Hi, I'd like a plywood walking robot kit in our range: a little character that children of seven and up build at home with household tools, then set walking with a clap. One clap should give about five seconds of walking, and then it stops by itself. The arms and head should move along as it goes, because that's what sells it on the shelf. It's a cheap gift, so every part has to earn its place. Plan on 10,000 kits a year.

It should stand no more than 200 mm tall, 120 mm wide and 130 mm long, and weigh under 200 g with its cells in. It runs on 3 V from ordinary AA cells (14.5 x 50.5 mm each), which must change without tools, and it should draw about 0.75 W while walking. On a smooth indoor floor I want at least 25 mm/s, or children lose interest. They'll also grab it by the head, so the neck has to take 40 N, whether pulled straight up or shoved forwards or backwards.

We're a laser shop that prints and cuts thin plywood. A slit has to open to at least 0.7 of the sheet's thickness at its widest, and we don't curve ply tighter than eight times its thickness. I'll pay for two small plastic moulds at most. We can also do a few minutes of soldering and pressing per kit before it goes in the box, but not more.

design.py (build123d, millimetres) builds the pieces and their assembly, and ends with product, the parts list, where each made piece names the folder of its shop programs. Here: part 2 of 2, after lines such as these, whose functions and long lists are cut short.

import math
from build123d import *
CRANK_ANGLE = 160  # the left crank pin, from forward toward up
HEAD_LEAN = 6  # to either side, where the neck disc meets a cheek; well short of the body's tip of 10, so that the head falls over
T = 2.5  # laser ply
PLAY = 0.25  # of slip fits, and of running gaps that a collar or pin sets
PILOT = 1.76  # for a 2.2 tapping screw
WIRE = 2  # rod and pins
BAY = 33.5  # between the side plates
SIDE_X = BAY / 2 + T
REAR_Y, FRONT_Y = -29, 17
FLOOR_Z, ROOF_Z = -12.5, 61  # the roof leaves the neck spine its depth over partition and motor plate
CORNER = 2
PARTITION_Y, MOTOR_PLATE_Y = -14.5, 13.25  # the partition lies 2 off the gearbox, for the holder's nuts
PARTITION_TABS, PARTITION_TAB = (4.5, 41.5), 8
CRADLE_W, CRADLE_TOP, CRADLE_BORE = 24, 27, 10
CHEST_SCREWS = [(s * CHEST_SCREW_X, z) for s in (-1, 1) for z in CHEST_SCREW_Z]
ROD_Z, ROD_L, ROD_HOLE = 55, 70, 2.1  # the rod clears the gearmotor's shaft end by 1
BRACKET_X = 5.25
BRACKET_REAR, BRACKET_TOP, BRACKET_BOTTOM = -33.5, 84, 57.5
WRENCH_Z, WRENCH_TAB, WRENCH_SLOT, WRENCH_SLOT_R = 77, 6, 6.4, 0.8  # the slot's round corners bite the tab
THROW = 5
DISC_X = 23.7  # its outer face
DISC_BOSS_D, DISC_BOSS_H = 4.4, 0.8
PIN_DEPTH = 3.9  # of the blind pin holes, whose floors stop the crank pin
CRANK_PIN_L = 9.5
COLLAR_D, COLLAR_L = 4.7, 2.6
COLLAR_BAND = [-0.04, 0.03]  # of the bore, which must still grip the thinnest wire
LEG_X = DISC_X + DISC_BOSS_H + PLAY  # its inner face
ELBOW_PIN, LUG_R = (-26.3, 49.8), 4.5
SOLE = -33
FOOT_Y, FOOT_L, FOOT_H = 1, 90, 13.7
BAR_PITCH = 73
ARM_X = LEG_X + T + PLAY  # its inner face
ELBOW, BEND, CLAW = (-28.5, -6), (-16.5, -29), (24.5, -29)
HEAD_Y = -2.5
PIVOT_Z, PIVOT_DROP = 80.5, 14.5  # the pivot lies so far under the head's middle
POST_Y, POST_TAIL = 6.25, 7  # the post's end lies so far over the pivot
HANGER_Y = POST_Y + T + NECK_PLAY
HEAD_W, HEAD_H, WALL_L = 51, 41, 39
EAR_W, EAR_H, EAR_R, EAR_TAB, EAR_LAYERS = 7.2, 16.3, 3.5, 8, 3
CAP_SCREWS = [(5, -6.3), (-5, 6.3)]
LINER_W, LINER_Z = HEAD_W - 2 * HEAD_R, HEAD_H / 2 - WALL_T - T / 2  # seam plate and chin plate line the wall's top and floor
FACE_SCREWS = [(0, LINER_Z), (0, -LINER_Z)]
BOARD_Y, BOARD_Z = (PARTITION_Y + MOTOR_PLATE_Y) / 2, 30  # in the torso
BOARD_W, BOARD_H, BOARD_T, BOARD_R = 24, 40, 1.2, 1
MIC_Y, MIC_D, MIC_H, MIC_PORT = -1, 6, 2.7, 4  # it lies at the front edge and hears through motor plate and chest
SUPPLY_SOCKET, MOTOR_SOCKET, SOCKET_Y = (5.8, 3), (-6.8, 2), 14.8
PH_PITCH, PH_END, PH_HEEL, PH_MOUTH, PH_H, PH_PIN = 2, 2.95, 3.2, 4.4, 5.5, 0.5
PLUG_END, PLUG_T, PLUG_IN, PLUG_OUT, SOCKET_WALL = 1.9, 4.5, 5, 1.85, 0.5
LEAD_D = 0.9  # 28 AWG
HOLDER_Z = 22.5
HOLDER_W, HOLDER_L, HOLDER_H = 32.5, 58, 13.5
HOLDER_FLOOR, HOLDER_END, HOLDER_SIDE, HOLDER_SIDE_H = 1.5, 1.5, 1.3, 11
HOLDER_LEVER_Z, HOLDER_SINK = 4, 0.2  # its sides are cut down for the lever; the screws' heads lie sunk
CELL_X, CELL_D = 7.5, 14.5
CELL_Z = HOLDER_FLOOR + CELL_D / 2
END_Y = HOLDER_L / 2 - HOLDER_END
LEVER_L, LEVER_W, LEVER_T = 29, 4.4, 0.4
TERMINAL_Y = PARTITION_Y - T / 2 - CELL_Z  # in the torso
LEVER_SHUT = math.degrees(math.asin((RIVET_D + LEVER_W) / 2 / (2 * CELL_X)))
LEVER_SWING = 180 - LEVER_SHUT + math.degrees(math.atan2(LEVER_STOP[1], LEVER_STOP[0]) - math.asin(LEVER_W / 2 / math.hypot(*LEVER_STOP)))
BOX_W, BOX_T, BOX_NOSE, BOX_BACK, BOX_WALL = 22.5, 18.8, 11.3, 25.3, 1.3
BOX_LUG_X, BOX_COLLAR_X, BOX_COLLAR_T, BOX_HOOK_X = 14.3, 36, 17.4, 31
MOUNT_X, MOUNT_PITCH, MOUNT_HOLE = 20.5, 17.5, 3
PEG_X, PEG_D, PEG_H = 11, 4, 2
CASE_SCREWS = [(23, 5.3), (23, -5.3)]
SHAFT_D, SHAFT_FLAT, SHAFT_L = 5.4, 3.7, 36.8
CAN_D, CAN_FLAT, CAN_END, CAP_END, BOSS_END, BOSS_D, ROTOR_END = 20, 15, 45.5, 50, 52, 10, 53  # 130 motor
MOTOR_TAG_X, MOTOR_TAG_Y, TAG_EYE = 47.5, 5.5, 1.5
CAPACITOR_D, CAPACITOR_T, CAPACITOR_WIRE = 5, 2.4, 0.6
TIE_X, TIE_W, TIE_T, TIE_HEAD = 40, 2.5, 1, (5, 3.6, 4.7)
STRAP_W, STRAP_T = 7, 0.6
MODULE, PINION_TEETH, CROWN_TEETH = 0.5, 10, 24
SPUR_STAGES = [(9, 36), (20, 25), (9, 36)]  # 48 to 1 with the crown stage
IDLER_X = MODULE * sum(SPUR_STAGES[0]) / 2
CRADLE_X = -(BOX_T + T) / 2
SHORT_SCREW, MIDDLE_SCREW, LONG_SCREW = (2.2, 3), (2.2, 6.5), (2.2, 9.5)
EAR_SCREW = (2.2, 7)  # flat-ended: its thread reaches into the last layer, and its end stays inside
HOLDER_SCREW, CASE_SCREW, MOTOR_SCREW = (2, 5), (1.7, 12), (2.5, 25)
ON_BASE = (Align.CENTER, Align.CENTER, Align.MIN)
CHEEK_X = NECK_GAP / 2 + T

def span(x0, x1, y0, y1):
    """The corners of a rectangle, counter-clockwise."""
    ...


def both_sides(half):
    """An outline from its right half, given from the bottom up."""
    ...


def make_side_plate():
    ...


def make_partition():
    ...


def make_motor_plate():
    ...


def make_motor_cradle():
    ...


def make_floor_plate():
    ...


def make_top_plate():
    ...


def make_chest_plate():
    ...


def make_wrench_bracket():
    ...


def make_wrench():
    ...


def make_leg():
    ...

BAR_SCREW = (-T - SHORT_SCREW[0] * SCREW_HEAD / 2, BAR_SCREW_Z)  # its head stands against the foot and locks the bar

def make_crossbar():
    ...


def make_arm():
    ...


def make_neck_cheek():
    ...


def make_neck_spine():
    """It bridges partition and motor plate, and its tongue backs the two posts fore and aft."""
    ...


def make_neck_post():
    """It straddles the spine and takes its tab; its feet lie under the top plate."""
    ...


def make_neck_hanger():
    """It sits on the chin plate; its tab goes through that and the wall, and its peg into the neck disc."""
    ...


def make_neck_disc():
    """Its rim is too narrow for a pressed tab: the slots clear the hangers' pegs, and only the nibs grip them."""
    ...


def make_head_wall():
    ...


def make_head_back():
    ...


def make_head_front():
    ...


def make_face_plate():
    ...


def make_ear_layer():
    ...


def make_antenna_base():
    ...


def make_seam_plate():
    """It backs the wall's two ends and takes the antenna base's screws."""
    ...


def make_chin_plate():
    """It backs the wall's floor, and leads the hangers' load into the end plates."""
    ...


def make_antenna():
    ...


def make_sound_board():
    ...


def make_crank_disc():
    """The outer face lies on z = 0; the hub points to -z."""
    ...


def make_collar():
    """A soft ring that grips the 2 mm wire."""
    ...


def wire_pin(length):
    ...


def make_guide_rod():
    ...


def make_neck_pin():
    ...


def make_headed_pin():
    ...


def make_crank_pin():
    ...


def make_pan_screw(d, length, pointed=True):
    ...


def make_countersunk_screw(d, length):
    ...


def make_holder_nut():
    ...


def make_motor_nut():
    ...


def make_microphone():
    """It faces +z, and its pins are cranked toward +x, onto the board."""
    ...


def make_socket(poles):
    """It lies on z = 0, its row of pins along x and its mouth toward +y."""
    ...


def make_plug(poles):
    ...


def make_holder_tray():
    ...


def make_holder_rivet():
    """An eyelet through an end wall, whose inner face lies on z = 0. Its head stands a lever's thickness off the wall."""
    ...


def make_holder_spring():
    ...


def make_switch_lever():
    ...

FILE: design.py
# ---------------------------------------------------------------- Bought: TT gearmotor


def spur(teeth, bore):
    """Involute teeth with backlash, the first on +x."""
    pitch = MODULE * teeth / 2
    base, root, tip = pitch * math.cos(math.radians(20)), pitch - 1.25 * MODULE, pitch + 0.9 * MODULE
    involute = lambda r: math.tan(a := math.acos(min(base / r, 1))) - a
    half = lambda r: (math.pi / 2 - 0.25) / teeth + involute(pitch) - involute(r)
    at = lambda r, a: (r * math.cos(a), r * math.sin(a))
    with BuildSketch() as gear:
        with BuildLine():
            for k in range(teeth):
                a, step = 2 * math.pi * k / teeth, 2 * math.pi / teeth
                foot = half(root) * (1 if root > base else 0.9)
                ThreePointArc(at(root, a - foot), at(pitch, a - half(pitch)), at(tip, a - half(tip)))
                Line(at(tip, a - half(tip)), at(tip, a + half(tip)))
                ThreePointArc(at(tip, a + half(tip)), at(pitch, a + half(pitch)), at(root, a + foot))
                Line(at(root, a + foot), at(root, a + step - foot))
        make_face()
        Circle(bore / 2, mode=Mode.SUBTRACT)
    return gear.sketch


GEAR_LEVELS = (-4.6, -3.3, -1.7, 0.3, 3.3, 5.1, 5.5, 7.9)  # the faces of the gear stack
IDLER_BORE, FREE_BORE = WIRE + 0.1, SHAFT_D + 0.15


def gearbox_shell(side):
    """The shell on that side of the parting plane z = 0."""
    inside, middle = BOX_T / 2 - BOX_WALL, (BOX_BACK - BOX_NOSE) / 2
    with BuildPart() as shell:
        with BuildSketch() as outline:
            with Locations((middle, 0)):
                Rectangle(BOX_NOSE + BOX_BACK, BOX_W)
            fillet(outline.vertices().group_by(Axis.X)[0], 5)
        extrude(amount=side * BOX_T / 2)
        with BuildSketch() as room:
            with Locations((middle, 0)):
                Rectangle(BOX_NOSE + BOX_BACK - 2 * BOX_WALL, BOX_W - 2 * BOX_WALL)
            fillet(room.vertices().group_by(Axis.X)[0], 5 - BOX_WALL)
            with Locations((BOX_BACK, BOX_W / 2), (BOX_BACK, -BOX_W / 2)):  # blocks for the screws
                RectangleRounded(14, 15, CORNER, mode=Mode.SUBTRACT)
        extrude(amount=side * inside, mode=Mode.SUBTRACT)
        with BuildSketch(Plane.YZ.offset(BOX_BACK)):  # collar round the motor
            Circle(BOX_W / 2 - 0.1)
            Polygon(span(-BOX_W, BOX_W, 0, side * BOX_COLLAR_T / 2), align=None, mode=Mode.INTERSECT)
        extrude(amount=BOX_COLLAR_X - BOX_BACK)
        extrude(Plane.YZ.offset(BOX_BACK) * can_section(), amount=BOX_COLLAR_X, mode=Mode.SUBTRACT)
        with BuildSketch(Plane.YZ.offset(BOX_BACK)):
            Circle(3.1)
        extrude(amount=-BOX_WALL, mode=Mode.SUBTRACT)
        with Locations((BOX_HOOK_X, 0, side * (BOX_COLLAR_T / 2 + 0.5))):
            Box(2, 4, 1)  # hook for the strap
        with BuildSketch():  # front lug
            SlotCenterPoint((1 - BOX_LUG_X, 0), (-BOX_LUG_X, 0), SHAFT_D)
            Polygon(span(-BOX_NOSE, 0, -BOX_W, BOX_W), align=None, mode=Mode.SUBTRACT)
            with Locations((-BOX_LUG_X, 0)):
                Circle(MOUNT_HOLE / 2, mode=Mode.SUBTRACT)
        extrude(amount=side * 1.5)
        if side < 0:  # the locating peg, and bosses under the gears
            with Locations((PEG_X, 0, -BOX_T / 2 - PEG_H)):
                Cylinder(PEG_D / 2, PEG_H, align=ON_BASE)
            with Locations((0, 0, -inside)):
                Cylinder(4, inside + GEAR_LEVELS[2] - 0.1, align=ON_BASE)
            with Locations((IDLER_X, 0, -inside)):
                Cylinder(2.2, inside + GEAR_LEVELS[0] - 0.1, align=ON_BASE)
        Cylinder(SHAFT_D / 2 + 0.05, BOX_T, mode=Mode.SUBTRACT)
        with Locations((IDLER_X, 0)):
            Cylinder(WIRE / 2, BOX_T - 1, mode=Mode.SUBTRACT)
        with Locations((MOUNT_X, MOUNT_PITCH / 2), (MOUNT_X, -MOUNT_PITCH / 2)):
            Cylinder(MOUNT_HOLE / 2, BOX_T, mode=Mode.SUBTRACT)
        with Locations(*CASE_SCREWS):
            Cylinder(CASE_SCREW[0] / 2, BOX_T, mode=Mode.SUBTRACT)
            with Locations((0, 0, BOX_T / 2)):
                Cylinder(1.7, 2 * BOX_WALL + 1, mode=Mode.SUBTRACT)
    return shell.part


def make_gearbox_base():
    return gearbox_shell(-1)


def make_gearbox_lid():
    return gearbox_shell(1)


def make_output_gear():
    with BuildPart() as gear:
        Cylinder(SHAFT_D / 2, SHAFT_L)
        with BuildSketch(Plane.XY.offset(BOX_T / 2 + 1), Plane.XY.offset(-SHAFT_L / 2)):
            with GridLocations(0, SHAFT_FLAT + 2, 1, 2):
                Rectangle(2 * SHAFT_D, 2)
        extrude(amount=(SHAFT_L - BOX_T) / 2 - 1, mode=Mode.SUBTRACT)
        extrude(Pos(0, 0, GEAR_LEVELS[6]) * spur(SPUR_STAGES[2][1], WIRE), amount=GEAR_LEVELS[7] - GEAR_LEVELS[6])
        with Locations((0, 0, SHAFT_L / 2), (0, 0, -SHAFT_L / 2)):  # cored ends
            Cylinder(PILOT / 2, 14, mode=Mode.SUBTRACT)
    return gear.part


def make_third_gear():
    with BuildPart() as gear:
        extrude(Pos(0, 0, GEAR_LEVELS[4]) * spur(SPUR_STAGES[1][1], IDLER_BORE), amount=GEAR_LEVELS[5] - GEAR_LEVELS[4])
        extrude(Pos(0, 0, GEAR_LEVELS[5]) * spur(SPUR_STAGES[2][0], IDLER_BORE), amount=GEAR_LEVELS[7] - GEAR_LEVELS[5])
    return gear.part


def make_second_gear():
    with BuildPart() as gear:
        extrude(Pos(0, 0, GEAR_LEVELS[2]) * spur(SPUR_STAGES[0][1], FREE_BORE), amount=GEAR_LEVELS[3] - GEAR_LEVELS[2])
        extrude(Pos(0, 0, GEAR_LEVELS[3]) * spur(SPUR_STAGES[1][0], FREE_BORE), amount=GEAR_LEVELS[6] - GEAR_LEVELS[3] - 0.1)
    return gear.part


CROWN_R = MODULE * CROWN_TEETH / 2


def make_crown_gear():
    with BuildPart() as gear:
        with Locations((0, 0, GEAR_LEVELS[0])):
            Cylinder(CROWN_R + 0.7, GEAR_LEVELS[1] - GEAR_LEVELS[0], align=ON_BASE)
        extrude(Pos(0, 0, GEAR_LEVELS[1]) * spur(SPUR_STAGES[0][0], IDLER_BORE), amount=GEAR_LEVELS[4] - GEAR_LEVELS[1] - 0.1)
        with BuildSketch(*[Plane(Rot(0, 0, 360 * k / CROWN_TEETH) * Location(Plane.YZ.offset(CROWN_R - 0.5))) for k in range(CROWN_TEETH)]):
            Polygon(both_sides([(0.55, GEAR_LEVELS[1]), (0.12, GEAR_LEVELS[1] + 1.2)]), align=None)
        extrude(amount=1)
        Hole(IDLER_BORE / 2)
    return gear.part


def make_idler_pin():
    return wire_pin(BOX_T - 1)


def can_section(wall=0):
    with BuildSketch() as section:
        Circle(CAN_D / 2 - wall)
        Rectangle(CAN_D, CAN_FLAT - 2 * wall, mode=Mode.INTERSECT)
    return section.sketch


def make_motor_can():
    """The motor's pieces lie along z, which is the gearbox's x."""
    with BuildPart() as can:
        extrude(Pos(0, 0, BOX_BACK) * can_section(), amount=CAN_END - BOX_BACK)
        extrude(Pos(0, 0, BOX_BACK + 0.6) * can_section(0.6), amount=CAN_END, mode=Mode.SUBTRACT)
        with Locations((0, 0, BOX_BACK - 1.5)):
            Cylinder(3, 1.5, align=ON_BASE)
        with BuildSketch(Plane.XY.offset(BOX_BACK + 4)):  # the two magnets
            Circle(CAN_D / 2 - 0.6)
            Rectangle(CAN_D, 11, mode=Mode.INTERSECT)
            Circle(6.7, mode=Mode.SUBTRACT)
        extrude(amount=12)
        Hole(WIRE / 2 + 0.03, 2 * CAN_END)
    return can.part


def make_motor_cap():
    with BuildPart() as cap:
        extrude(Pos(0, 0, CAN_END) * can_section(), amount=CAP_END - CAN_END)
        extrude(Pos(0, 0, CAN_END) * can_section(1.2), amount=CAP_END - CAN_END - 1, mode=Mode.SUBTRACT)
        with Locations((0, 0, CAP_END)):
            Cylinder(BOSS_D / 2, BOSS_END - CAP_END, align=ON_BASE)
        Hole(WIRE / 2 + 0.03, 2 * CAN_END)
    return cap.part


def make_motor_tag():
    with BuildPart() as tag:
        Box(2, 2.5, 0.4, align=(Align.CENTER, Align.MIN, Align.CENTER))
        with Locations((0, TAG_EYE)):
            Hole(0.4)
    return tag.part


def make_motor_rotor():
    with BuildPart() as rotor:
        with Locations((0, 0, IDLER_X + CROWN_R - 1.5)):
            Cylinder(WIRE / 2, ROTOR_END - IDLER_X - CROWN_R + 1.5, align=ON_BASE)
        with BuildSketch(Plane.XY.offset(BOX_BACK + 5)):  # three poles
            Circle(6.3)
            with PolarLocations(4.2, 3):
                Circle(1.6, mode=Mode.SUBTRACT)
            with PolarLocations(6, 3):
                Rectangle(3, 1.4, mode=Mode.SUBTRACT)
        extrude(amount=10)
        with Locations((0, 0, BOX_BACK + 0.7)):
            Cylinder(1.8, CAP_END - BOX_BACK - 1.8, align=ON_BASE)  # spacer and commutator
    return rotor.part


def make_motor_pinion():
    with BuildPart() as pinion:
        extrude(Pos(0, 0, IDLER_X + CROWN_R - 1) * spur(PINION_TEETH, WIRE), amount=5)
    return pinion.part


def make_motor_strap():
    with BuildPart() as strap:
        with BuildSketch(Plane.XZ):
            Polygon(span(BOX_HOOK_X - 3, CAP_END + STRAP_T, -BOX_COLLAR_T / 2 - STRAP_T, BOX_COLLAR_T / 2 + STRAP_T), align=None)
            Polygon(span(0, CAP_END, -BOX_COLLAR_T / 2, BOX_COLLAR_T / 2), align=None, mode=Mode.SUBTRACT)
        extrude(amount=STRAP_W / 2, both=True)
        with BuildSketch(Plane.YZ.offset(CAP_END)):
            Circle(BOSS_D / 2 + 1.5)
        extrude(amount=STRAP_T)
        with BuildSketch(Plane.YZ.offset(CAP_END)):
            Circle(BOSS_D / 2 + 0.1)
        extrude(amount=STRAP_T, mode=Mode.SUBTRACT)
        with Locations((BOX_HOOK_X, 0)):
            Box(2, 4.2, 2 * BOX_T, mode=Mode.SUBTRACT)
    return strap.part


def make_motor_capacitor():
    """A ceramic disc; the origin lies midway between the tags' eyes."""
    with BuildPart() as capacitor:
        with BuildSketch(Plane.XZ.offset(-2)):
            Circle(CAPACITOR_D / 2)
        extrude(amount=CAPACITOR_T / 2, both=True)
        fillet(capacitor.edges().filter_by(GeomType.CIRCLE), 0.8)
        for s in (-1, 1):
            with BuildLine() as wire:
                FilletPolyline((s * MOTOR_TAG_Y, 0, -0.7), (s * MOTOR_TAG_Y, 0, 1.5), (s, 2.2, 1), radius=0.7)
            with BuildSketch(Plane.XY.offset(-0.7)):
                with Locations((s * MOTOR_TAG_Y, 0)):
                    Circle(CAPACITOR_WIRE / 2)
            sweep(path=wire.line)
    return capacitor.part


def make_cable_tie():
    """Drawn shut round the motor's can and its two leads."""
    with BuildPart() as tie:
        Cylinder(CAN_D / 2 + TIE_T, TIE_W)
        with Locations((0, -(CAN_D + TIE_HEAD[1]) / 2)):
            Box(*TIE_HEAD)
        Hole(CAN_D / 2)
    return tie.part


# ---------------------------------------------------------------- Places


def lengthwise(x):
    """A plate drawn in y and z, with its middle at x."""
    return Location(Plane.YZ.offset(x - T / 2))


def crosswise(y):
    """A plate drawn in x and z, with its middle at y."""
    return Location(Plane.XZ.offset(-y - T / 2))


def pointing(point, way):
    """A screw, pin or collar at a point, with its z along the way."""
    return Location(Plane(point, z_dir=way))


def crank_angle(side):
    return CRANK_ANGLE + (180 if side > 0 else 0)


def leg_frame(side):
    """The leg hangs on its crank pin, and its slot points at the rod."""
    pin = Vector(0, THROW, 0).rotate(Axis.X, crank_angle(side))
    return Pos(pin) * Rot(math.degrees(math.atan2(pin.Y, ROD_Z - pin.Z)), 0, 0)


def arm_frame(side):
    """The arm hangs on the rod, and its elbow slot points at the leg's pin."""
    pin = (leg_frame(side) * Pos(0, *ELBOW_PIN)).position
    return Pos(0, 0, ROD_Z) * Rot(math.degrees(math.atan2(pin.Z - ROD_Z, pin.Y) - math.atan2(ELBOW[1], ELBOW[0])), 0, 0)


def meshing(angle, teeth, mate_teeth, toward):
    """The angle of a gear whose mate, at this angle, sees it in the direction toward."""
    return toward + 180 + 180 / teeth - (angle - toward) * mate_teeth / teeth


if __name__ == "__main__":
    LEFT, RIGHT = SIDES = (-1, 1)
    X, Y, Z = Vector(1, 0, 0), Vector(0, 1, 0), Vector(0, 0, 1)

    toe = (leg_frame(LEFT) * Pos(0, FOOT_Y + FOOT_L / 2, SOLE)).position
    heel = (leg_frame(RIGHT) * Pos(0, FOOT_Y - FOOT_L / 2, SOLE)).position
    pitch = Rot(-math.degrees(math.atan2(toe.Z - heel.Z, toe.Y - heel.Y)), 0, 0)
    torso = Pos(0, 0, -(pitch * Pos(toe)).position.Z) * pitch

    legs = {s: torso * leg_frame(s) for s in SIDES}
    arms = {s: torso * arm_frame(s) for s in SIDES}
    discs = {s: torso * Location(Plane((s * DISC_X, 0, 0), x_dir=Y.rotate(Axis.X, crank_angle(s)), z_dir=X * s)) for s in SIDES}
    bars = [(legs[s] * Location(Plane((s * (LEG_X + T), FOOT_Y + e * BAR_PITCH / 2 + s * T / 2, SOLE), x_dir=X * s, z_dir=Y * -s)), s == -e) for s in SIDES for e in (-1, 1)]
    neck = torso * Pos(0, HEAD_Y, 0)
    head = neck * Pos(0, 0, PIVOT_Z) * Rot(0, HEAD_LEAN, 0) * Pos(0, 0, PIVOT_DROP)
    ears = [head * Rot(0, turn, 0) * Pos(HEAD_W / 2, 0, 0) for turn in (180, 0)]
    board = torso * Location(Plane((BAY / 2, BOARD_Y, BOARD_Z), x_dir=-Y, z_dir=-X))
    holder = torso * Location(Plane.XZ.offset(T / 2 - PARTITION_Y)) * Pos(0, HOLDER_Z, 0)
    terminals = {(s, e): holder * Location(Plane((s * CELL_X, e * END_Y, CELL_Z), x_dir=X, z_dir=Y * -e)) for e in (-1, 1) for s in SIDES}
    gearbox = torso * Location(Plane((0, 0, 0), x_dir=Z, z_dir=X))
    motor = gearbox * Location(Plane.YZ)
    tags = motor * Rot(0, 0, 180)  # on the left, away from the board
    idler = gearbox * Pos(IDLER_X, 0, 0)

    output_angle = CRANK_ANGLE - 90
    third_angle = meshing(output_angle, *SPUR_STAGES[2], 0)
    second_angle = meshing(third_angle, *SPUR_STAGES[1], 180)
    crown_angle = meshing(second_angle, *SPUR_STAGES[0], 0)
    rotor = motor * Rot(0, 0, 270 + (180 + crown_angle * CROWN_TEETH) / PINION_TEETH)

    side_plate, wrench_bracket, leg, crossbar, arm = make_side_plate(), make_wrench_bracket(), make_leg(), make_crossbar(), make_arm()
    neck_cheek, neck_post, neck_hanger, ear_layer = make_neck_cheek(), make_neck_post(), make_neck_hanger(), make_ear_layer()
    crank_disc, crank_pin, headed_pin, collar = make_crank_disc(), make_crank_pin(), make_headed_pin(), make_collar()
    short_screw, middle_screw, long_screw = make_pan_screw(*SHORT_SCREW), make_pan_screw(*MIDDLE_SCREW), make_pan_screw(*LONG_SCREW)
    ear_screw = make_pan_screw(*EAR_SCREW, pointed=False)
    case_screw, motor_screw, holder_screw = make_pan_screw(*CASE_SCREW), make_pan_screw(*MOTOR_SCREW, pointed=False), make_countersunk_screw(*HOLDER_SCREW)
    motor_nut, motor_tag, holder_nut, holder_rivet, holder_spring = make_motor_nut(), make_motor_tag(), make_holder_nut(), make_holder_rivet(), make_holder_spring()

    assembly = Compound(children=[
        *[torso * lengthwise(s * (SIDE_X - T / 2)) * side_plate for s in SIDES],  # Side plate
        torso * crosswise(PARTITION_Y) * make_partition(),  # Partition-1
        torso * crosswise(MOTOR_PLATE_Y) * make_motor_plate(),  # Motor plate-1
        torso * lengthwise(CRADLE_X) * make_motor_cradle(),  # Motor cradle-1
        torso * Pos(0, 0, FLOOR_Z - T) * make_floor_plate(),  # Floor plate-1
        torso * Pos(0, 0, ROOF_Z) * make_top_plate(),  # Top plate-1
        torso * crosswise(FRONT_Y + T / 2) * make_chest_plate(),  # Chest plate-1
        *[torso * pointing((x, FRONT_Y + T, z), Y) * long_screw for x, z in CHEST_SCREWS],  # Chest screw
        *[torso * pointing((s * SIDE_X, PARTITION_Y, PARTITION_TABS[1]), X * s) * middle_screw for s in SIDES],  # Side screw
        *[torso * lengthwise(s * BRACKET_X) * wrench_bracket for s in SIDES],  # Wrench bracket
        torso * crosswise(BRACKET_REAR - T / 2) * Pos(0, WRENCH_Z) * make_wrench(),  # Wrench-1
        torso * pointing((0, 0, ROD_Z), X) * make_guide_rod(),  # Guide rod-1
        *[torso * pointing((s * (SIDE_X + k * COLLAR_L), 0, ROD_Z), X * s) * collar for s in SIDES for k in (0, 1)],  # Sleeve
        *[torso * pointing((s * (ARM_X + T + PLAY), 0, ROD_Z), X * s) * collar for s in SIDES],  # Collar
        *[legs[s] * pointing((s * (ARM_X + T + PLAY), *ELBOW_PIN), X * s) * collar for s in SIDES],  # Collar

        holder * make_holder_tray(),  # Holder tray-1
        *[place * holder_rivet for place in terminals.values()],  # Holder rivet
        *[terminals[s, -s] * holder_spring for s in SIDES],  # Holder spring
        terminals[LEFT, -1] * Rot(0, 0, -LEVER_SHUT) * make_switch_lever(),  # Switch lever-1
        *[holder * Pos(s * CELL_X, 0, HOLDER_FLOOR - HOLDER_SINK) * holder_screw for s in SIDES],  # Holder screw
        *[holder * pointing((s * CELL_X, 0, -T), -Z) * holder_nut for s in SIDES],  # Holder nut

        gearbox * make_gearbox_base(),  # Gearbox base-1
        gearbox * make_gearbox_lid(),  # Gearbox lid-1
        *[gearbox * Pos(x, y, BOX_T / 2 - BOX_WALL - 0.5) * case_screw for x, y in CASE_SCREWS],  # Gearbox screw
        idler * make_idler_pin(),  # Idler pin-1
        gearbox * Rot(0, 0, output_angle) * make_output_gear(),  # Output gear-1
        idler * Rot(0, 0, third_angle) * make_third_gear(),  # Third gear-1
        gearbox * Rot(0, 0, second_angle) * make_second_gear(),  # Second gear-1
        idler * Rot(0, 0, crown_angle) * make_crown_gear(),  # Crown gear-1
        rotor * make_motor_pinion(),  # Motor pinion-1
        rotor * make_motor_rotor(),  # Motor rotor-1
        motor * make_motor_can(),  # Motor can-1
        motor * make_motor_cap(),  # Motor cap-1
        *[tags * Pos(s * MOTOR_TAG_Y, CAN_FLAT / 2, MOTOR_TAG_X) * motor_tag for s in SIDES],  # Motor tag
        gearbox * make_motor_strap(),  # Motor strap-1
        tags * Pos(0, CAN_FLAT / 2 + TAG_EYE, MOTOR_TAG_X) * make_motor_capacitor(),  # Motor capacitor-1
        motor * Pos(0, 0, TIE_X) * make_cable_tie(),  # Cable tie-1
        *[torso * pointing((CRADLE_X - T / 2, s * MOUNT_PITCH / 2, MOUNT_X), -X) * motor_screw for s in SIDES],  # Motor screw
        *[gearbox * Pos(MOUNT_X, s * MOUNT_PITCH / 2, BOX_T / 2) * motor_nut for s in SIDES],  # Motor nut

        discs[LEFT] * crank_disc,  # Red crank disc-1
        discs[RIGHT] * crank_disc,  # Yellow crank disc-1
        *[discs[s] * Pos(THROW, 0, DISC_BOSS_H - PIN_DEPTH + CRANK_PIN_L) * crank_pin for s in SIDES],  # Crank pin
        *[legs[s] * pointing((s * LEG_X, *ELBOW_PIN), X * -s) * headed_pin for s in SIDES],  # Headed pin
        *[legs[s] * lengthwise(s * (LEG_X + T / 2)) * leg for s in SIDES],  # Leg
        *[place * crossbar for place, _ in bars],  # Crossbar
        *[place * pointing((*BAR_SCREW, T * on_top), Z if on_top else -Z) * short_screw for place, on_top in bars],  # Foot screw
        *[arms[s] * lengthwise(s * (ARM_X + T / 2)) * arm for s in SIDES],  # Arm

        *[neck * lengthwise(s * (CHEEK_X - T / 2)) * neck_cheek for s in SIDES],  # Neck cheek
        torso * lengthwise(0) * make_neck_spine(),  # Neck spine-1
        *[neck * crosswise(e * POST_Y) * neck_post for e in (-1, 1)],  # Neck post
        *[head * crosswise(e * HANGER_Y) * neck_hanger for e in (-1, 1)],  # Neck hanger
        head * pointing((0, T / 2, -PIVOT_DROP), Y) * make_neck_pin(),  # Neck pin-1
        head * Pos(0, 0, -HEAD_H / 2 - T) * make_neck_disc(),  # Neck disc-1
        head * make_head_wall(),  # Head wall-1
        head * crosswise(-(WALL_L + T) / 2) * make_head_back(),  # Head back-1
        head * crosswise((WALL_L + T) / 2) * make_head_front(),  # Head front-1
        head * crosswise((WALL_L + 3 * T) / 2) * make_face_plate(),  # Face plate-1
        *[head * pointing((x, WALL_L / 2 + 2 * T, z), Y) * long_screw for x, z in FACE_SCREWS],  # Face screw
        *[ear * crosswise((k - 1) * T) * ear_layer for ear in ears for k in range(EAR_LAYERS)],  # Ear layer
        *[ear * pointing((EAR_W / 2, EAR_LAYERS * T / 2, 0), Y) * ear_screw for ear in ears],  # Ear screw
        head * Pos(0, 0, HEAD_H / 2) * make_antenna_base(),  # Antenna base-1
        head * Pos(0, 0, LINER_Z - T / 2) * make_seam_plate(),  # Seam plate-1
        head * Pos(0, 0, -LINER_Z - T / 2) * make_chin_plate(),  # Chin plate-1
        *[head * Pos(x, y, HEAD_H / 2 + T) * long_screw for x, y in CAP_SCREWS],  # Antenna screw
        head * crosswise(0) * Pos(0, HEAD_H / 2 + T) * make_antenna(),  # Antenna-1

        board * make_sound_board(),  # Sound board-1
        board * Location(Plane((MIC_H - BOARD_W / 2, MIC_Y, BOARD_T + MIC_D / 2), x_dir=-Z, z_dir=-X)) * make_microphone(),  # Microphone-1

        board * Pos(SUPPLY_SOCKET[0], SOCKET_Y, BOARD_T) * make_socket(SUPPLY_SOCKET[1]),  # Supply socket-1
        board * Pos(MOTOR_SOCKET[0], SOCKET_Y, BOARD_T) * make_socket(MOTOR_SOCKET[1]),  # Motor socket-1
        board * Pos(SUPPLY_SOCKET[0], SOCKET_Y, BOARD_T) * make_plug(SUPPLY_SOCKET[1]),  # Supply plug-1
        board * Pos(MOTOR_SOCKET[0], SOCKET_Y, BOARD_T) * make_plug(MOTOR_SOCKET[1]),  # Motor plug-1
    ])

    def spot(frame, *point):
        return list((frame * Pos(*point)).position)

    def way(frame, direction):
        return list((frame * Pos(direction)).position - frame.position)

    def copies(name, *numbers):
        return [f"{name}-{n}" for n in numbers]

    def put(names, direction, travel, frame=torso):
        return {"put": names, "from": way(frame, direction), "travel": travel}

    ORANGE, RED, BARE = "#ee7a26 paint", "#c0202a paint", "plywood"
    GEARMOTOR = "TT gear motor with 1:48 gearbox, 3-6 V, 100 rpm and 0.04 N m stall at 3 V, shaft on both sides"
    HOLDER = f"battery holder 2 x AA with knife switch, {HOLDER_L} x {HOLDER_W} x {HOLDER_H}, leads, 3 V"

    def ply(name, finish):
        return {name: {"folder": name.lower().replace(" ", "_"), "material": "plywood", "finish": finish}}

    def unit(bought, material, finish, grams, **more):
        return {"bought": bought, "material": material, "finish": finish, "grams": grams, **more}

    def tapping(size):
        return {"bought": "TAPPING {}x{}".format(*size)}

    def lead(colour, run, socket, pole):
        """A lead from its terminal, along its run of points and headings, and down into its plug."""
        x = socket[0] + ((socket[1] + 1) / 2 - pole) * PH_PITCH
        return {"d": LEAD_D, "finish": f"{colour} pvc", "through": [
            *[["torso", spot(torso, *point), way(torso, Vector(heading))] for point, heading in run],
            ["torso", spot(board, x, SOCKET_Y + PH_MOUTH + PLUG_OUT, BOARD_T + PH_H / 2), way(torso, -Z)]]}

    def under_tie(y):
        """A motor lead runs down from its tag and under the cable tie."""
        return [((-CAN_FLAT / 2 - TAG_EYE, y, MOTOR_TAG_X), -Z), ((-(CAN_FLAT + LEAD_D) / 2, 0.85 * y, TIE_X), -Z)]

    eyelet = HOLDER_Z + HOLDER_L / 2 + 0.4 + LEAD_D / 2
    under_roof, before_can = ROOF_Z - 5.7, (CAN_D + CRADLE_W) / 4
    gearmotor = ["Gearbox base-1", "Gearbox lid-1", *copies("Gearbox screw", 1, 2), "Idler pin-1", "Output gear-1", "Third gear-1", "Second gear-1", "Crown gear-1",
                 "Motor pinion-1", "Motor rotor-1", "Motor can-1", "Motor cap-1", *copies("Motor tag", 1, 2), "Motor strap-1"]
    limbs = [(1, LEFT, "left"), (2, RIGHT, "right")]
    crank_discs = {1: "Red crank disc-1", 2: "Yellow crank disc-1"}
    third_ratio = -SPUR_STAGES[2][1] / SPUR_STAGES[2][0]
    second_ratio = -SPUR_STAGES[1][1] / SPUR_STAGES[1][0]
    crown_ratio = -SPUR_STAGES[0][1] / SPUR_STAGES[0][0]

    product = {
        "name": "Clap-started plywood walking robot toy",
        "yearly": 10000,
        "pieces": {
            **ply("Side plate", "#dc5426 paint"), **ply("Partition", "#b8502c paint"), **ply("Motor plate", BARE), **ply("Motor cradle", BARE),
            **ply("Floor plate", BARE), **ply("Top plate", ORANGE), **ply("Chest plate", ORANGE),
            **ply("Wrench bracket", RED), **ply("Wrench", RED),
            **ply("Leg", ORANGE), **ply("Crossbar", BARE), **ply("Arm", ORANGE),
            **ply("Neck cheek", ORANGE), **ply("Neck spine", BARE), **ply("Neck post", ORANGE), **ply("Neck hanger", BARE), **ply("Neck disc", BARE),
            **ply("Head wall", ORANGE), **ply("Head back", ORANGE), **ply("Head front", BARE), **ply("Face plate", ORANGE),
            **ply("Ear layer", BARE), **ply("Antenna base", ORANGE), **ply("Seam plate", BARE), **ply("Chin plate", BARE), **ply("Antenna", BARE),
            "Red crank disc": {"folder": "crank_disc", "material": "PP", "finish": "#a81e22 plastic"},
            "Yellow crank disc": {"folder": "crank_disc", "material": "PP", "finish": "#f2c230 plastic"},
            "Collar": {"folder": "collar", "material": "LDPE", "finish": "#ff7428 plastic"},
            "Sleeve": {"folder": "collar", "material": "LDPE", "finish": "#d8441e plastic"},
            "Headed pin": {"folder": "headed_pin", "material": "cold-heading steel C10C", "finish": "nickel"},
            "Crank pin": {"folder": "crank_pin", "material": "cold-heading steel C10C", "finish": "nickel"},
            "Guide rod": {"folder": "guide_rod", "material": "mild steel S235", "finish": "nickel"},
            "Neck pin": {"folder": "neck_pin", "material": "mild steel S235", "finish": "nickel"},
            "Sound board": {"folder": "sound_board", "material": "FR4"},
            "Microphone": unit("electret microphone 6027 with two long pins, 1.5 to 10 V", "aluminium", "aluminium", 0.25),
            "Supply socket": unit("JST S3B-PH-SM4-TB header, 3 poles, 2 A", "pa6", "white plastic", 0.25),
            "Motor socket": unit("JST S2B-PH-SM4-TB header, 2 poles, 2 A", "pa6", "white plastic", 0.2),
            "Supply plug": unit("JST PHR-3 plug, 3 poles, 2 A", "pa6", "white plastic", 0.15),
            "Motor plug": unit("JST PHR-2 plug, 2 poles, 2 A", "pa6", "white plastic", 0.1),
            "Holder tray": unit(HOLDER, "pp", "black plastic", 4.8),
            "Holder rivet": unit(HOLDER, "brass", "brass", 0.3),
            "Holder spring": unit(HOLDER, "spring steel, nickel plated", "nickel", 0.4, flexible=True),
            "Switch lever": unit(HOLDER, "steel, nickel plated", "nickel", 0.45),
            "Gearbox base": unit(GEARMOTOR, "abs", "yellow plastic", 3.7),
            "Gearbox lid": unit(GEARMOTOR, "abs", "yellow plastic", 3.4),
            "Gearbox screw": unit(GEARMOTOR, "steel", "zinc steel", 0.25),
            "Idler pin": unit(GEARMOTOR, "steel", "steel", 0.4),
            "Output gear": unit(GEARMOTOR, "acetal", "white plastic", 1.7),
            "Third gear": unit(GEARMOTOR, "acetal", "white plastic", 0.35),
            "Second gear": unit(GEARMOTOR, "acetal", "white plastic", 1),
            "Crown gear": unit(GEARMOTOR, "acetal", "white plastic", 0.4),
            "Motor pinion": unit(GEARMOTOR, "acetal", "white plastic", 0.1),
            "Motor rotor": unit(GEARMOTOR, "steel", "copper", 6.5),
            "Motor can": unit(GEARMOTOR, "zinc steel", "zinc steel", 9.5),
            "Motor cap": unit(GEARMOTOR, "pa6", "white plastic", 0.8),
            "Motor tag": unit(GEARMOTOR, "brass", "brass", 0.02),
            "Motor strap": unit(GEARMOTOR, "pc", "clear", 0.3, flexible=True),
            "Motor capacitor": unit("ceramic disc capacitor 100 nF, 50 V, leaded", "ceramic", "#c07830 plastic", 0.15),
            "Cable tie": unit("cable tie 2.5 x 100, nylon, 80 N", "pa66", "natural white nylon", 0.3, flexible=True),
            "Motor screw": {"bought": "ISO7045 M{}x{}".format(*MOTOR_SCREW)},
            "Motor nut": {"bought": f"ISO10511 M{MOTOR_SCREW[0]}"},
            "Holder screw": unit("countersunk screw with cross recess, ISO 7046 M{} x {}".format(*HOLDER_SCREW), "steel", "zinc steel", 0.13,
                                 threads=[{"male": True, "d": HOLDER_SCREW[0], "pitch": 0.4, "from": [0, 0, -1.2], "to": [0, 0, -HOLDER_SCREW[1]]}]),
            "Holder nut": {"bought": f"ISO4035 M{HOLDER_SCREW[0]}"},
            "Foot screw": tapping(SHORT_SCREW),
            "Side screw": tapping(MIDDLE_SCREW),
            "Ear screw": unit("pan-head tapping screw with cross recess and flat end, PB {} x {}".format(*EAR_SCREW), "steel", "zinc steel", 0.3,
                              threads=[{"male": True, "d": EAR_SCREW[0], "pitch": -0.8, "from": [0, 0, 0], "to": [0, 0, -EAR_SCREW[1]]}]),
            **{f"{use} screw": tapping(LONG_SCREW) for use in ("Chest", "Face", "Antenna")},
        },
        "bodies": {
            "torso": ["Side plate-1"],
            "crank": ["Output gear-1", "Red crank disc-1", "Yellow crank disc-1", *copies("Crank pin", 1, 2)],
            **{f"{hand} leg": [f"Leg-{n}", *copies("Crossbar", 2 * n - 1, 2 * n), *copies("Foot screw", 2 * n - 1, 2 * n), f"Headed pin-{n}", f"Collar-{n + 2}"] for n, _, hand in limbs},
            **{f"{hand} arm": [f"Arm-{n}"] for n, _, hand in limbs},
            "head": ["Head wall-1", "Head back-1", "Head front-1", "Face plate-1", "Neck disc-1", "Neck pin-1", "Antenna base-1", "Seam plate-1", "Chin plate-1", "Antenna-1",
                     *copies("Ear layer", *range(1, 7)), *[f"{name}-{n}" for name in ("Neck hanger", "Face screw", "Ear screw", "Antenna screw") for n in (1, 2)]],
            "lever": ["Switch lever-1"],
            "third gear": ["Third gear-1"],
            "second gear": ["Second gear-1"],
            "crown gear": ["Crown gear-1"],
            "rotor": ["Motor rotor-1", "Motor pinion-1"],
        },
        "joins": [
            *[[f"Side plate-{n}", plate, "press"] for n in (1, 2) for plate in ("Partition-1", "Motor plate-1")],
            *[[wall, plate, "press"] for wall in ("Partition-1", "Motor plate-1") for plate in ("Floor plate-1", "Top plate-1")],
            *[[piece, wall, "press"] for piece in ("Motor cradle-1", "Neck spine-1") for wall in ("Partition-1", "Motor plate-1")],
            *[[f"{name}-{n}", "Top plate-1", "press"] for name in ("Wrench bracket", "Neck cheek", "Neck post") for n in (1, 2)],
            *[[other, "Neck spine-1", "press"] for other in ("Neck post-1", "Neck post-2", "Chest plate-1")],
            *[[f"Wrench bracket-{n}", "Wrench-1", "press"] for n in (1, 2)],
            *[[ring, "Guide rod-1", "press"] for ring in copies("Sleeve", 1, 2, 3, 4) + copies("Collar", 1, 2)],
            *[[disc, other, "press"] for n, disc in crank_discs.items() for other in (f"Crank pin-{n}", "Output gear-1")],
            *[[f"Headed pin-{n}", other, "press"] for n in (1, 2) for other in (f"Leg-{n}", f"Collar-{n + 2}")],
            *[[f"Crossbar-{n}", f"Leg-{(n + 1) // 2}", "press"] for n in range(1, 5)],
            *[[f"Neck hanger-{n}", other, "press"] for n in (1, 2) for other in ("Chin plate-1", "Head wall-1", "Neck disc-1", "Neck pin-1")],
            *[[plate, end, "press"] for plate in ("Seam plate-1", "Chin plate-1") for end in ("Head back-1", "Head front-1")],
            *[[other, "Head wall-1", "press"] for other in ("Head back-1", "Head front-1", *copies("Ear layer", *range(1, 7)))],
            *[["Antenna-1", other, "press"] for other in ("Antenna base-1", "Seam plate-1")],
            *[[other, "Sound board-1", "solder"] for other in ("Microphone-1", "Supply socket-1", "Motor socket-1")],
            ["Supply plug-1", "Supply socket-1", "press"], ["Motor plug-1", "Motor socket-1", "press"],  # keyed plugs with a friction latch
            *[["Motor capacitor-1", f"Motor tag-{n}", "solder"] for n in (1, 2)],
            ["Cable tie-1", "Motor can-1", "tie"],  # it also pinches the two motor leads
            ["Holder spring-1", "Holder rivet-3", "crimp"], ["Holder spring-2", "Holder rivet-2", "crimp"],
        ],
        # The neck has no drive: the head tips from stop to stop as the body waddles.
        "joints": [
            {"name": "crank", "type": "hinge", "on": "torso", "moves": "crank", "at": spot(torso, 0, 0, 0), "axis": list(X)},
            *[{"name": f"{hand} hip", "type": "hinge", "on": "crank", "moves": f"{hand} leg", "at": spot(legs[s], s * (LEG_X + T / 2), 0, 0), "axis": list(X)} for _, s, hand in limbs],
            *[{"name": f"{hand} shoulder", "type": "hinge", "on": "torso", "moves": f"{hand} arm", "at": spot(arms[s], s * (ARM_X + T / 2), 0, 0), "axis": list(X)} for _, s, hand in limbs],
            {"name": "neck", "type": "hinge", "on": "torso", "moves": "head", "at": spot(neck, 0, 0, PIVOT_Z), "axis": way(torso, Y), "range": [-2 * HEAD_LEAN, 0]},
            {"name": "switch", "type": "hinge", "on": "torso", "moves": "lever", "at": spot(terminals[LEFT, -1], 0, 0, LEVER_T / 2), "axis": way(torso, -Z), "range": [0, LEVER_SWING],
             "holds_by": ["Switch lever-1", "Holder rivet-1"]},
            {"name": "third gear", "type": "hinge", "on": "torso", "moves": "third gear", "at": spot(idler, 0, 0, GEAR_LEVELS[5]), "axis": list(X)},
            {"name": "second gear", "type": "hinge", "on": "torso", "moves": "second gear", "at": spot(gearbox, 0, 0, GEAR_LEVELS[3]), "axis": list(X)},
            {"name": "crown gear", "type": "hinge", "on": "torso", "moves": "crown gear", "at": spot(idler, 0, 0, GEAR_LEVELS[1]), "axis": list(X)},
            {"name": "rotor", "type": "hinge", "on": "torso", "moves": "rotor", "at": spot(motor, 0, 0, BOX_BACK), "axis": way(torso, Z)},
        ],
        # The legs' slots ride on the guide rod, and the arms' slots on the legs' headed pins.
        "loops": [
            *[{"between": [f"{hand} leg", "torso"], "type": "slot", "at": spot(torso, s * (LEG_X + T / 2), 0, ROD_Z), "axis": list(X), "along": way(legs[s], Z)} for _, s, hand in limbs],
            *[{"between": [f"{hand} arm", f"{hand} leg"], "type": "slot", "at": spot(legs[s], s * (ARM_X + T / 2), *ELBOW_PIN), "axis": list(X),
               "along": way(arms[s], Vector(0, *ELBOW).normalized())} for _, s, hand in limbs],
        ],
        "couples": [
            {"follows": "third gear", "drive": "crank", "ratio": third_ratio, "between": ["Third gear-1", "Output gear-1"]},
            {"follows": "second gear", "drive": "third gear", "ratio": second_ratio, "between": ["Second gear-1", "Third gear-1"]},
            {"follows": "crown gear", "drive": "second gear", "ratio": crown_ratio, "between": ["Crown gear-1", "Second gear-1"]},
            {"follows": "rotor", "drive": "crown gear", "ratio": CROWN_TEETH / PINION_TEETH, "between": ["Motor pinion-1", "Crown gear-1"]},
        ],
        "stops": [
            {"joint": "neck", "at": 0, "between": ["Neck disc-1", "Neck cheek-2"]},
            {"joint": "neck", "at": -2 * HEAD_LEAN, "between": ["Neck disc-1", "Neck cheek-1"]},
            {"joint": "switch", "at": 0, "between": ["Switch lever-1", "Holder rivet-2"]},
            {"joint": "switch", "at": LEVER_SWING, "between": ["Switch lever-1", "Side plate-1"]},
        ],
        "drives": [{"joint": "crank", "by": ["Motor can-1", "Motor rotor-1"], "rated": 0.01, "peak": 0.04, "speed": 600, "brake": False}],
        "tools": [{"on": f"Arm-{n}", "at": spot(arms[s], s * (ARM_X + T / 2), *CLAW), "payload_kg": 0} for n, s, _ in limbs],  # the claws carry nothing
        "balances": True,
        "tolerances": {ring: {"features": [{"at": [0, 0, COLLAR_L / 2], "size": COLLAR_BAND}]} for ring in ("Collar", "Sleeve")},
        # Supply: one 3 V rail from two AA cells, which the buyer adds; 0.25 A walking, up to 1 A at stall. The knife lever links the cells and cuts all power.
        # Red and black leads run from the holder's upper eyelets to J1, a resettable fuse and the polarity guard. The microphone MK1 sits on the board and starts its timer.
        # The timer's MOSFET drives the motor from J2, by the orange and blue leads. No lead leaves the torso or moves. There is no brake, encoder or fan.
        "cables": [
            lead("red", [((CELL_X, TERMINAL_Y, eyelet), (1, 0, 0.2)), ((12.5, -20.5, under_roof - 1), Y), ((11.5, PARTITION_Y, under_roof - 0.4), Y)], SUPPLY_SOCKET, 1),
            lead("black", [((-CELL_X, TERMINAL_Y, eyelet), Y), ((-2, -19.5, eyelet), X), ((8, -19.5, eyelet), X), ((13.8, PARTITION_Y, under_roof - 2), (0, 1, 0.3)),
                           ((13.2, -9, under_roof), Y)], SUPPLY_SOCKET, 3),
            lead("orange", [*under_tie(-MOTOR_TAG_Y), ((-11.5, -4, 35.5), (-1, 0.6, -0.3)), ((-14, 1.5, 35), Y), ((-10, 9.5, 35.5), (1, 0.6, 0.1)), ((0, before_can, 36.7), X),
                            ((10.5, before_can, 43), Z), ((10, before_can, 52), Z), ((11.4, 8, under_roof - 0.4), (0.5, -1, 0))], MOTOR_SOCKET, 1),
            lead("blue", [*under_tie(MOTOR_TAG_Y), ((-7.7, 8.3, 36.8), (0.4, 1, 0)), ((0, before_can, 37.8), X), ((8, before_can, 44), Z),
                          ((6.5, 9.5, 51), Z), ((9.6, 8.3, under_roof - 1.2), (1, -0.4, 0))], MOTOR_SOCKET, 2),
        ],
        # The rod's two left sleeves go on in a depth jig, and centre it. The collars are pushed on against a feeler that leaves the arms their play.
        # Each crank pin is pressed home in its disc on the bench, and each disc goes on with the shaft's other end backed: no press goes through the gears.
        "order": [
            {"put": ["Motor cradle-1"]},
            put(gearmotor, X, 35),
            put(copies("Motor screw", 1, 2), -X, 30),
            put(copies("Motor nut", 1, 2), X, 15),
            put(["Motor capacitor-1"], Z, 10),
            {"put": ["Cable tie-1"], "in_place": "tied"},
            {"group": "partition", "steps": [
                {"put": ["Partition-1"]},
                put(["Holder tray-1", *copies("Holder rivet", 1, 2, 3, 4), *copies("Holder spring", 1, 2), "Switch lever-1"], -Y, 20),
                put(copies("Holder screw", 1, 2), -Y, 25),
                put(copies("Holder nut", 1, 2), Y, 10)]},
            put(["@partition"], -Y, 10),
            put(["Motor plate-1"], Y, 10),
            put(["Side plate-1"], -X, 12),
            put(["Side screw-1"], -X, 12),
            {"group": "board", "steps": [
                {"put": ["Sound board-1"]},
                put(["Microphone-1", "Supply socket-1", "Motor socket-1"], -X, 10)]},
            put(["@board"], X, 15),
            put(["Side plate-2"], X, 12),
            put(["Side screw-2"], X, 12),
            put(["Supply plug-1", "Motor plug-1"], Z, 15),
            put(["Floor plate-1"], -Z, 10),
            {"group": "neck", "steps": [{"put": ["Neck spine-1"]}, put(["Neck post-1"], -Y, 15), put(["Neck post-2"], Y, 20)]},
            put(["@neck"], Z, 17),
            put(["Top plate-1"], Z, 35),
            put(copies("Neck cheek", 1, 2), Z, 35),
            put(["Chest plate-1"], Y, 10),
            put(copies("Chest screw", 1, 2, 3, 4), Y, 12),
            {"group": "rod", "steps": [{"put": ["Guide rod-1"]}, put(["Sleeve-1"], -X, 20), put(["Sleeve-2"], -X, 20)]},
            put(["@rod"], -X, ROD_L),
            put(["Sleeve-3"], X, 20),
            put(["Sleeve-4"], X, 20),
            *[step for n, s, hand in limbs for step in (
                {"group": f"{hand} leg", "steps": [
                    {"put": [f"Leg-{n}"]},
                    put(copies("Crossbar", 2 * n - 1, 2 * n), X * s, 30),
                    put([f"Foot screw-{2 * n - 1}"], -Y, 10, legs[s]),
                    put([f"Foot screw-{2 * n}"], Y, 10, legs[s]),
                    put([f"Headed pin-{n}"], X * -s, 15),
                    put([f"Crank pin-{n}"], X * s, 15),
                    put([crank_discs[n]], X * -s, 15)]},
                put([f"@{hand} leg"], X * s, 40),
                put([f"Arm-{n}"], X * s, 15),
                put(copies("Collar", n, n + 2), X * s, 10))],
            {"group": "head", "steps": [
                {"put": ["Head back-1"]},
                put(["Seam plate-1", "Chin plate-1"], Y, 10, head),
                put(["Head wall-1"], Y, 45, head),
                *[{"put": [f"Neck hanger-{n}"], "path": [way(head, Z * 15), way(head, Y * 35)]} for n in (1, 2)],
                put(["Neck disc-1"], -Z, 10, head),
                put(["Head front-1"], Y, 10, head),
                {"group": "antenna", "steps": [{"put": ["Antenna-1"]}, put(["Antenna base-1"], -Z, 10, head)]},
                put(["@antenna"], Z, 12, head),
                put(copies("Antenna screw", 1, 2), Z, 12, head),
                *[step for n, s, hand in limbs for step in (
                    {"group": f"{hand} ear", "steps": [
                        {"put": [f"Ear layer-{3 * n - 2}"]},
                        put([f"Ear layer-{3 * n - 1}"], Y, 10, head),
                        put([f"Ear layer-{3 * n}"], Y, 10, head),
                        put([f"Ear screw-{n}"], Y, 12, head)]},
                    put([f"@{hand} ear"], X * s, 10, head))]]},
            put(["@head"], Z, 25),
            put(["Neck pin-1"], Y, 45),
            put(["Face plate-1"], Y, 10, head),
            put(copies("Face screw", 1, 2), Y, 12, head),
            put(copies("Wrench bracket", 1, 2), -Y, 15),
            put(["Wrench-1"], -Y, 10),
        ],
        "show": [
            {"move": {"switch": 90}, "seconds": 0.5},
            {"move": {"switch": 0}, "seconds": 0.5},
            *[{"move": {"crank": -180 * k, "neck": -2 * HEAD_LEAN * (k % 2)}, "seconds": 0.8, "steady": True} for k in range(1, 7)],
        ],
        "spec": {"grams": 116, "volts": 3, "watts": 0.75},
    }
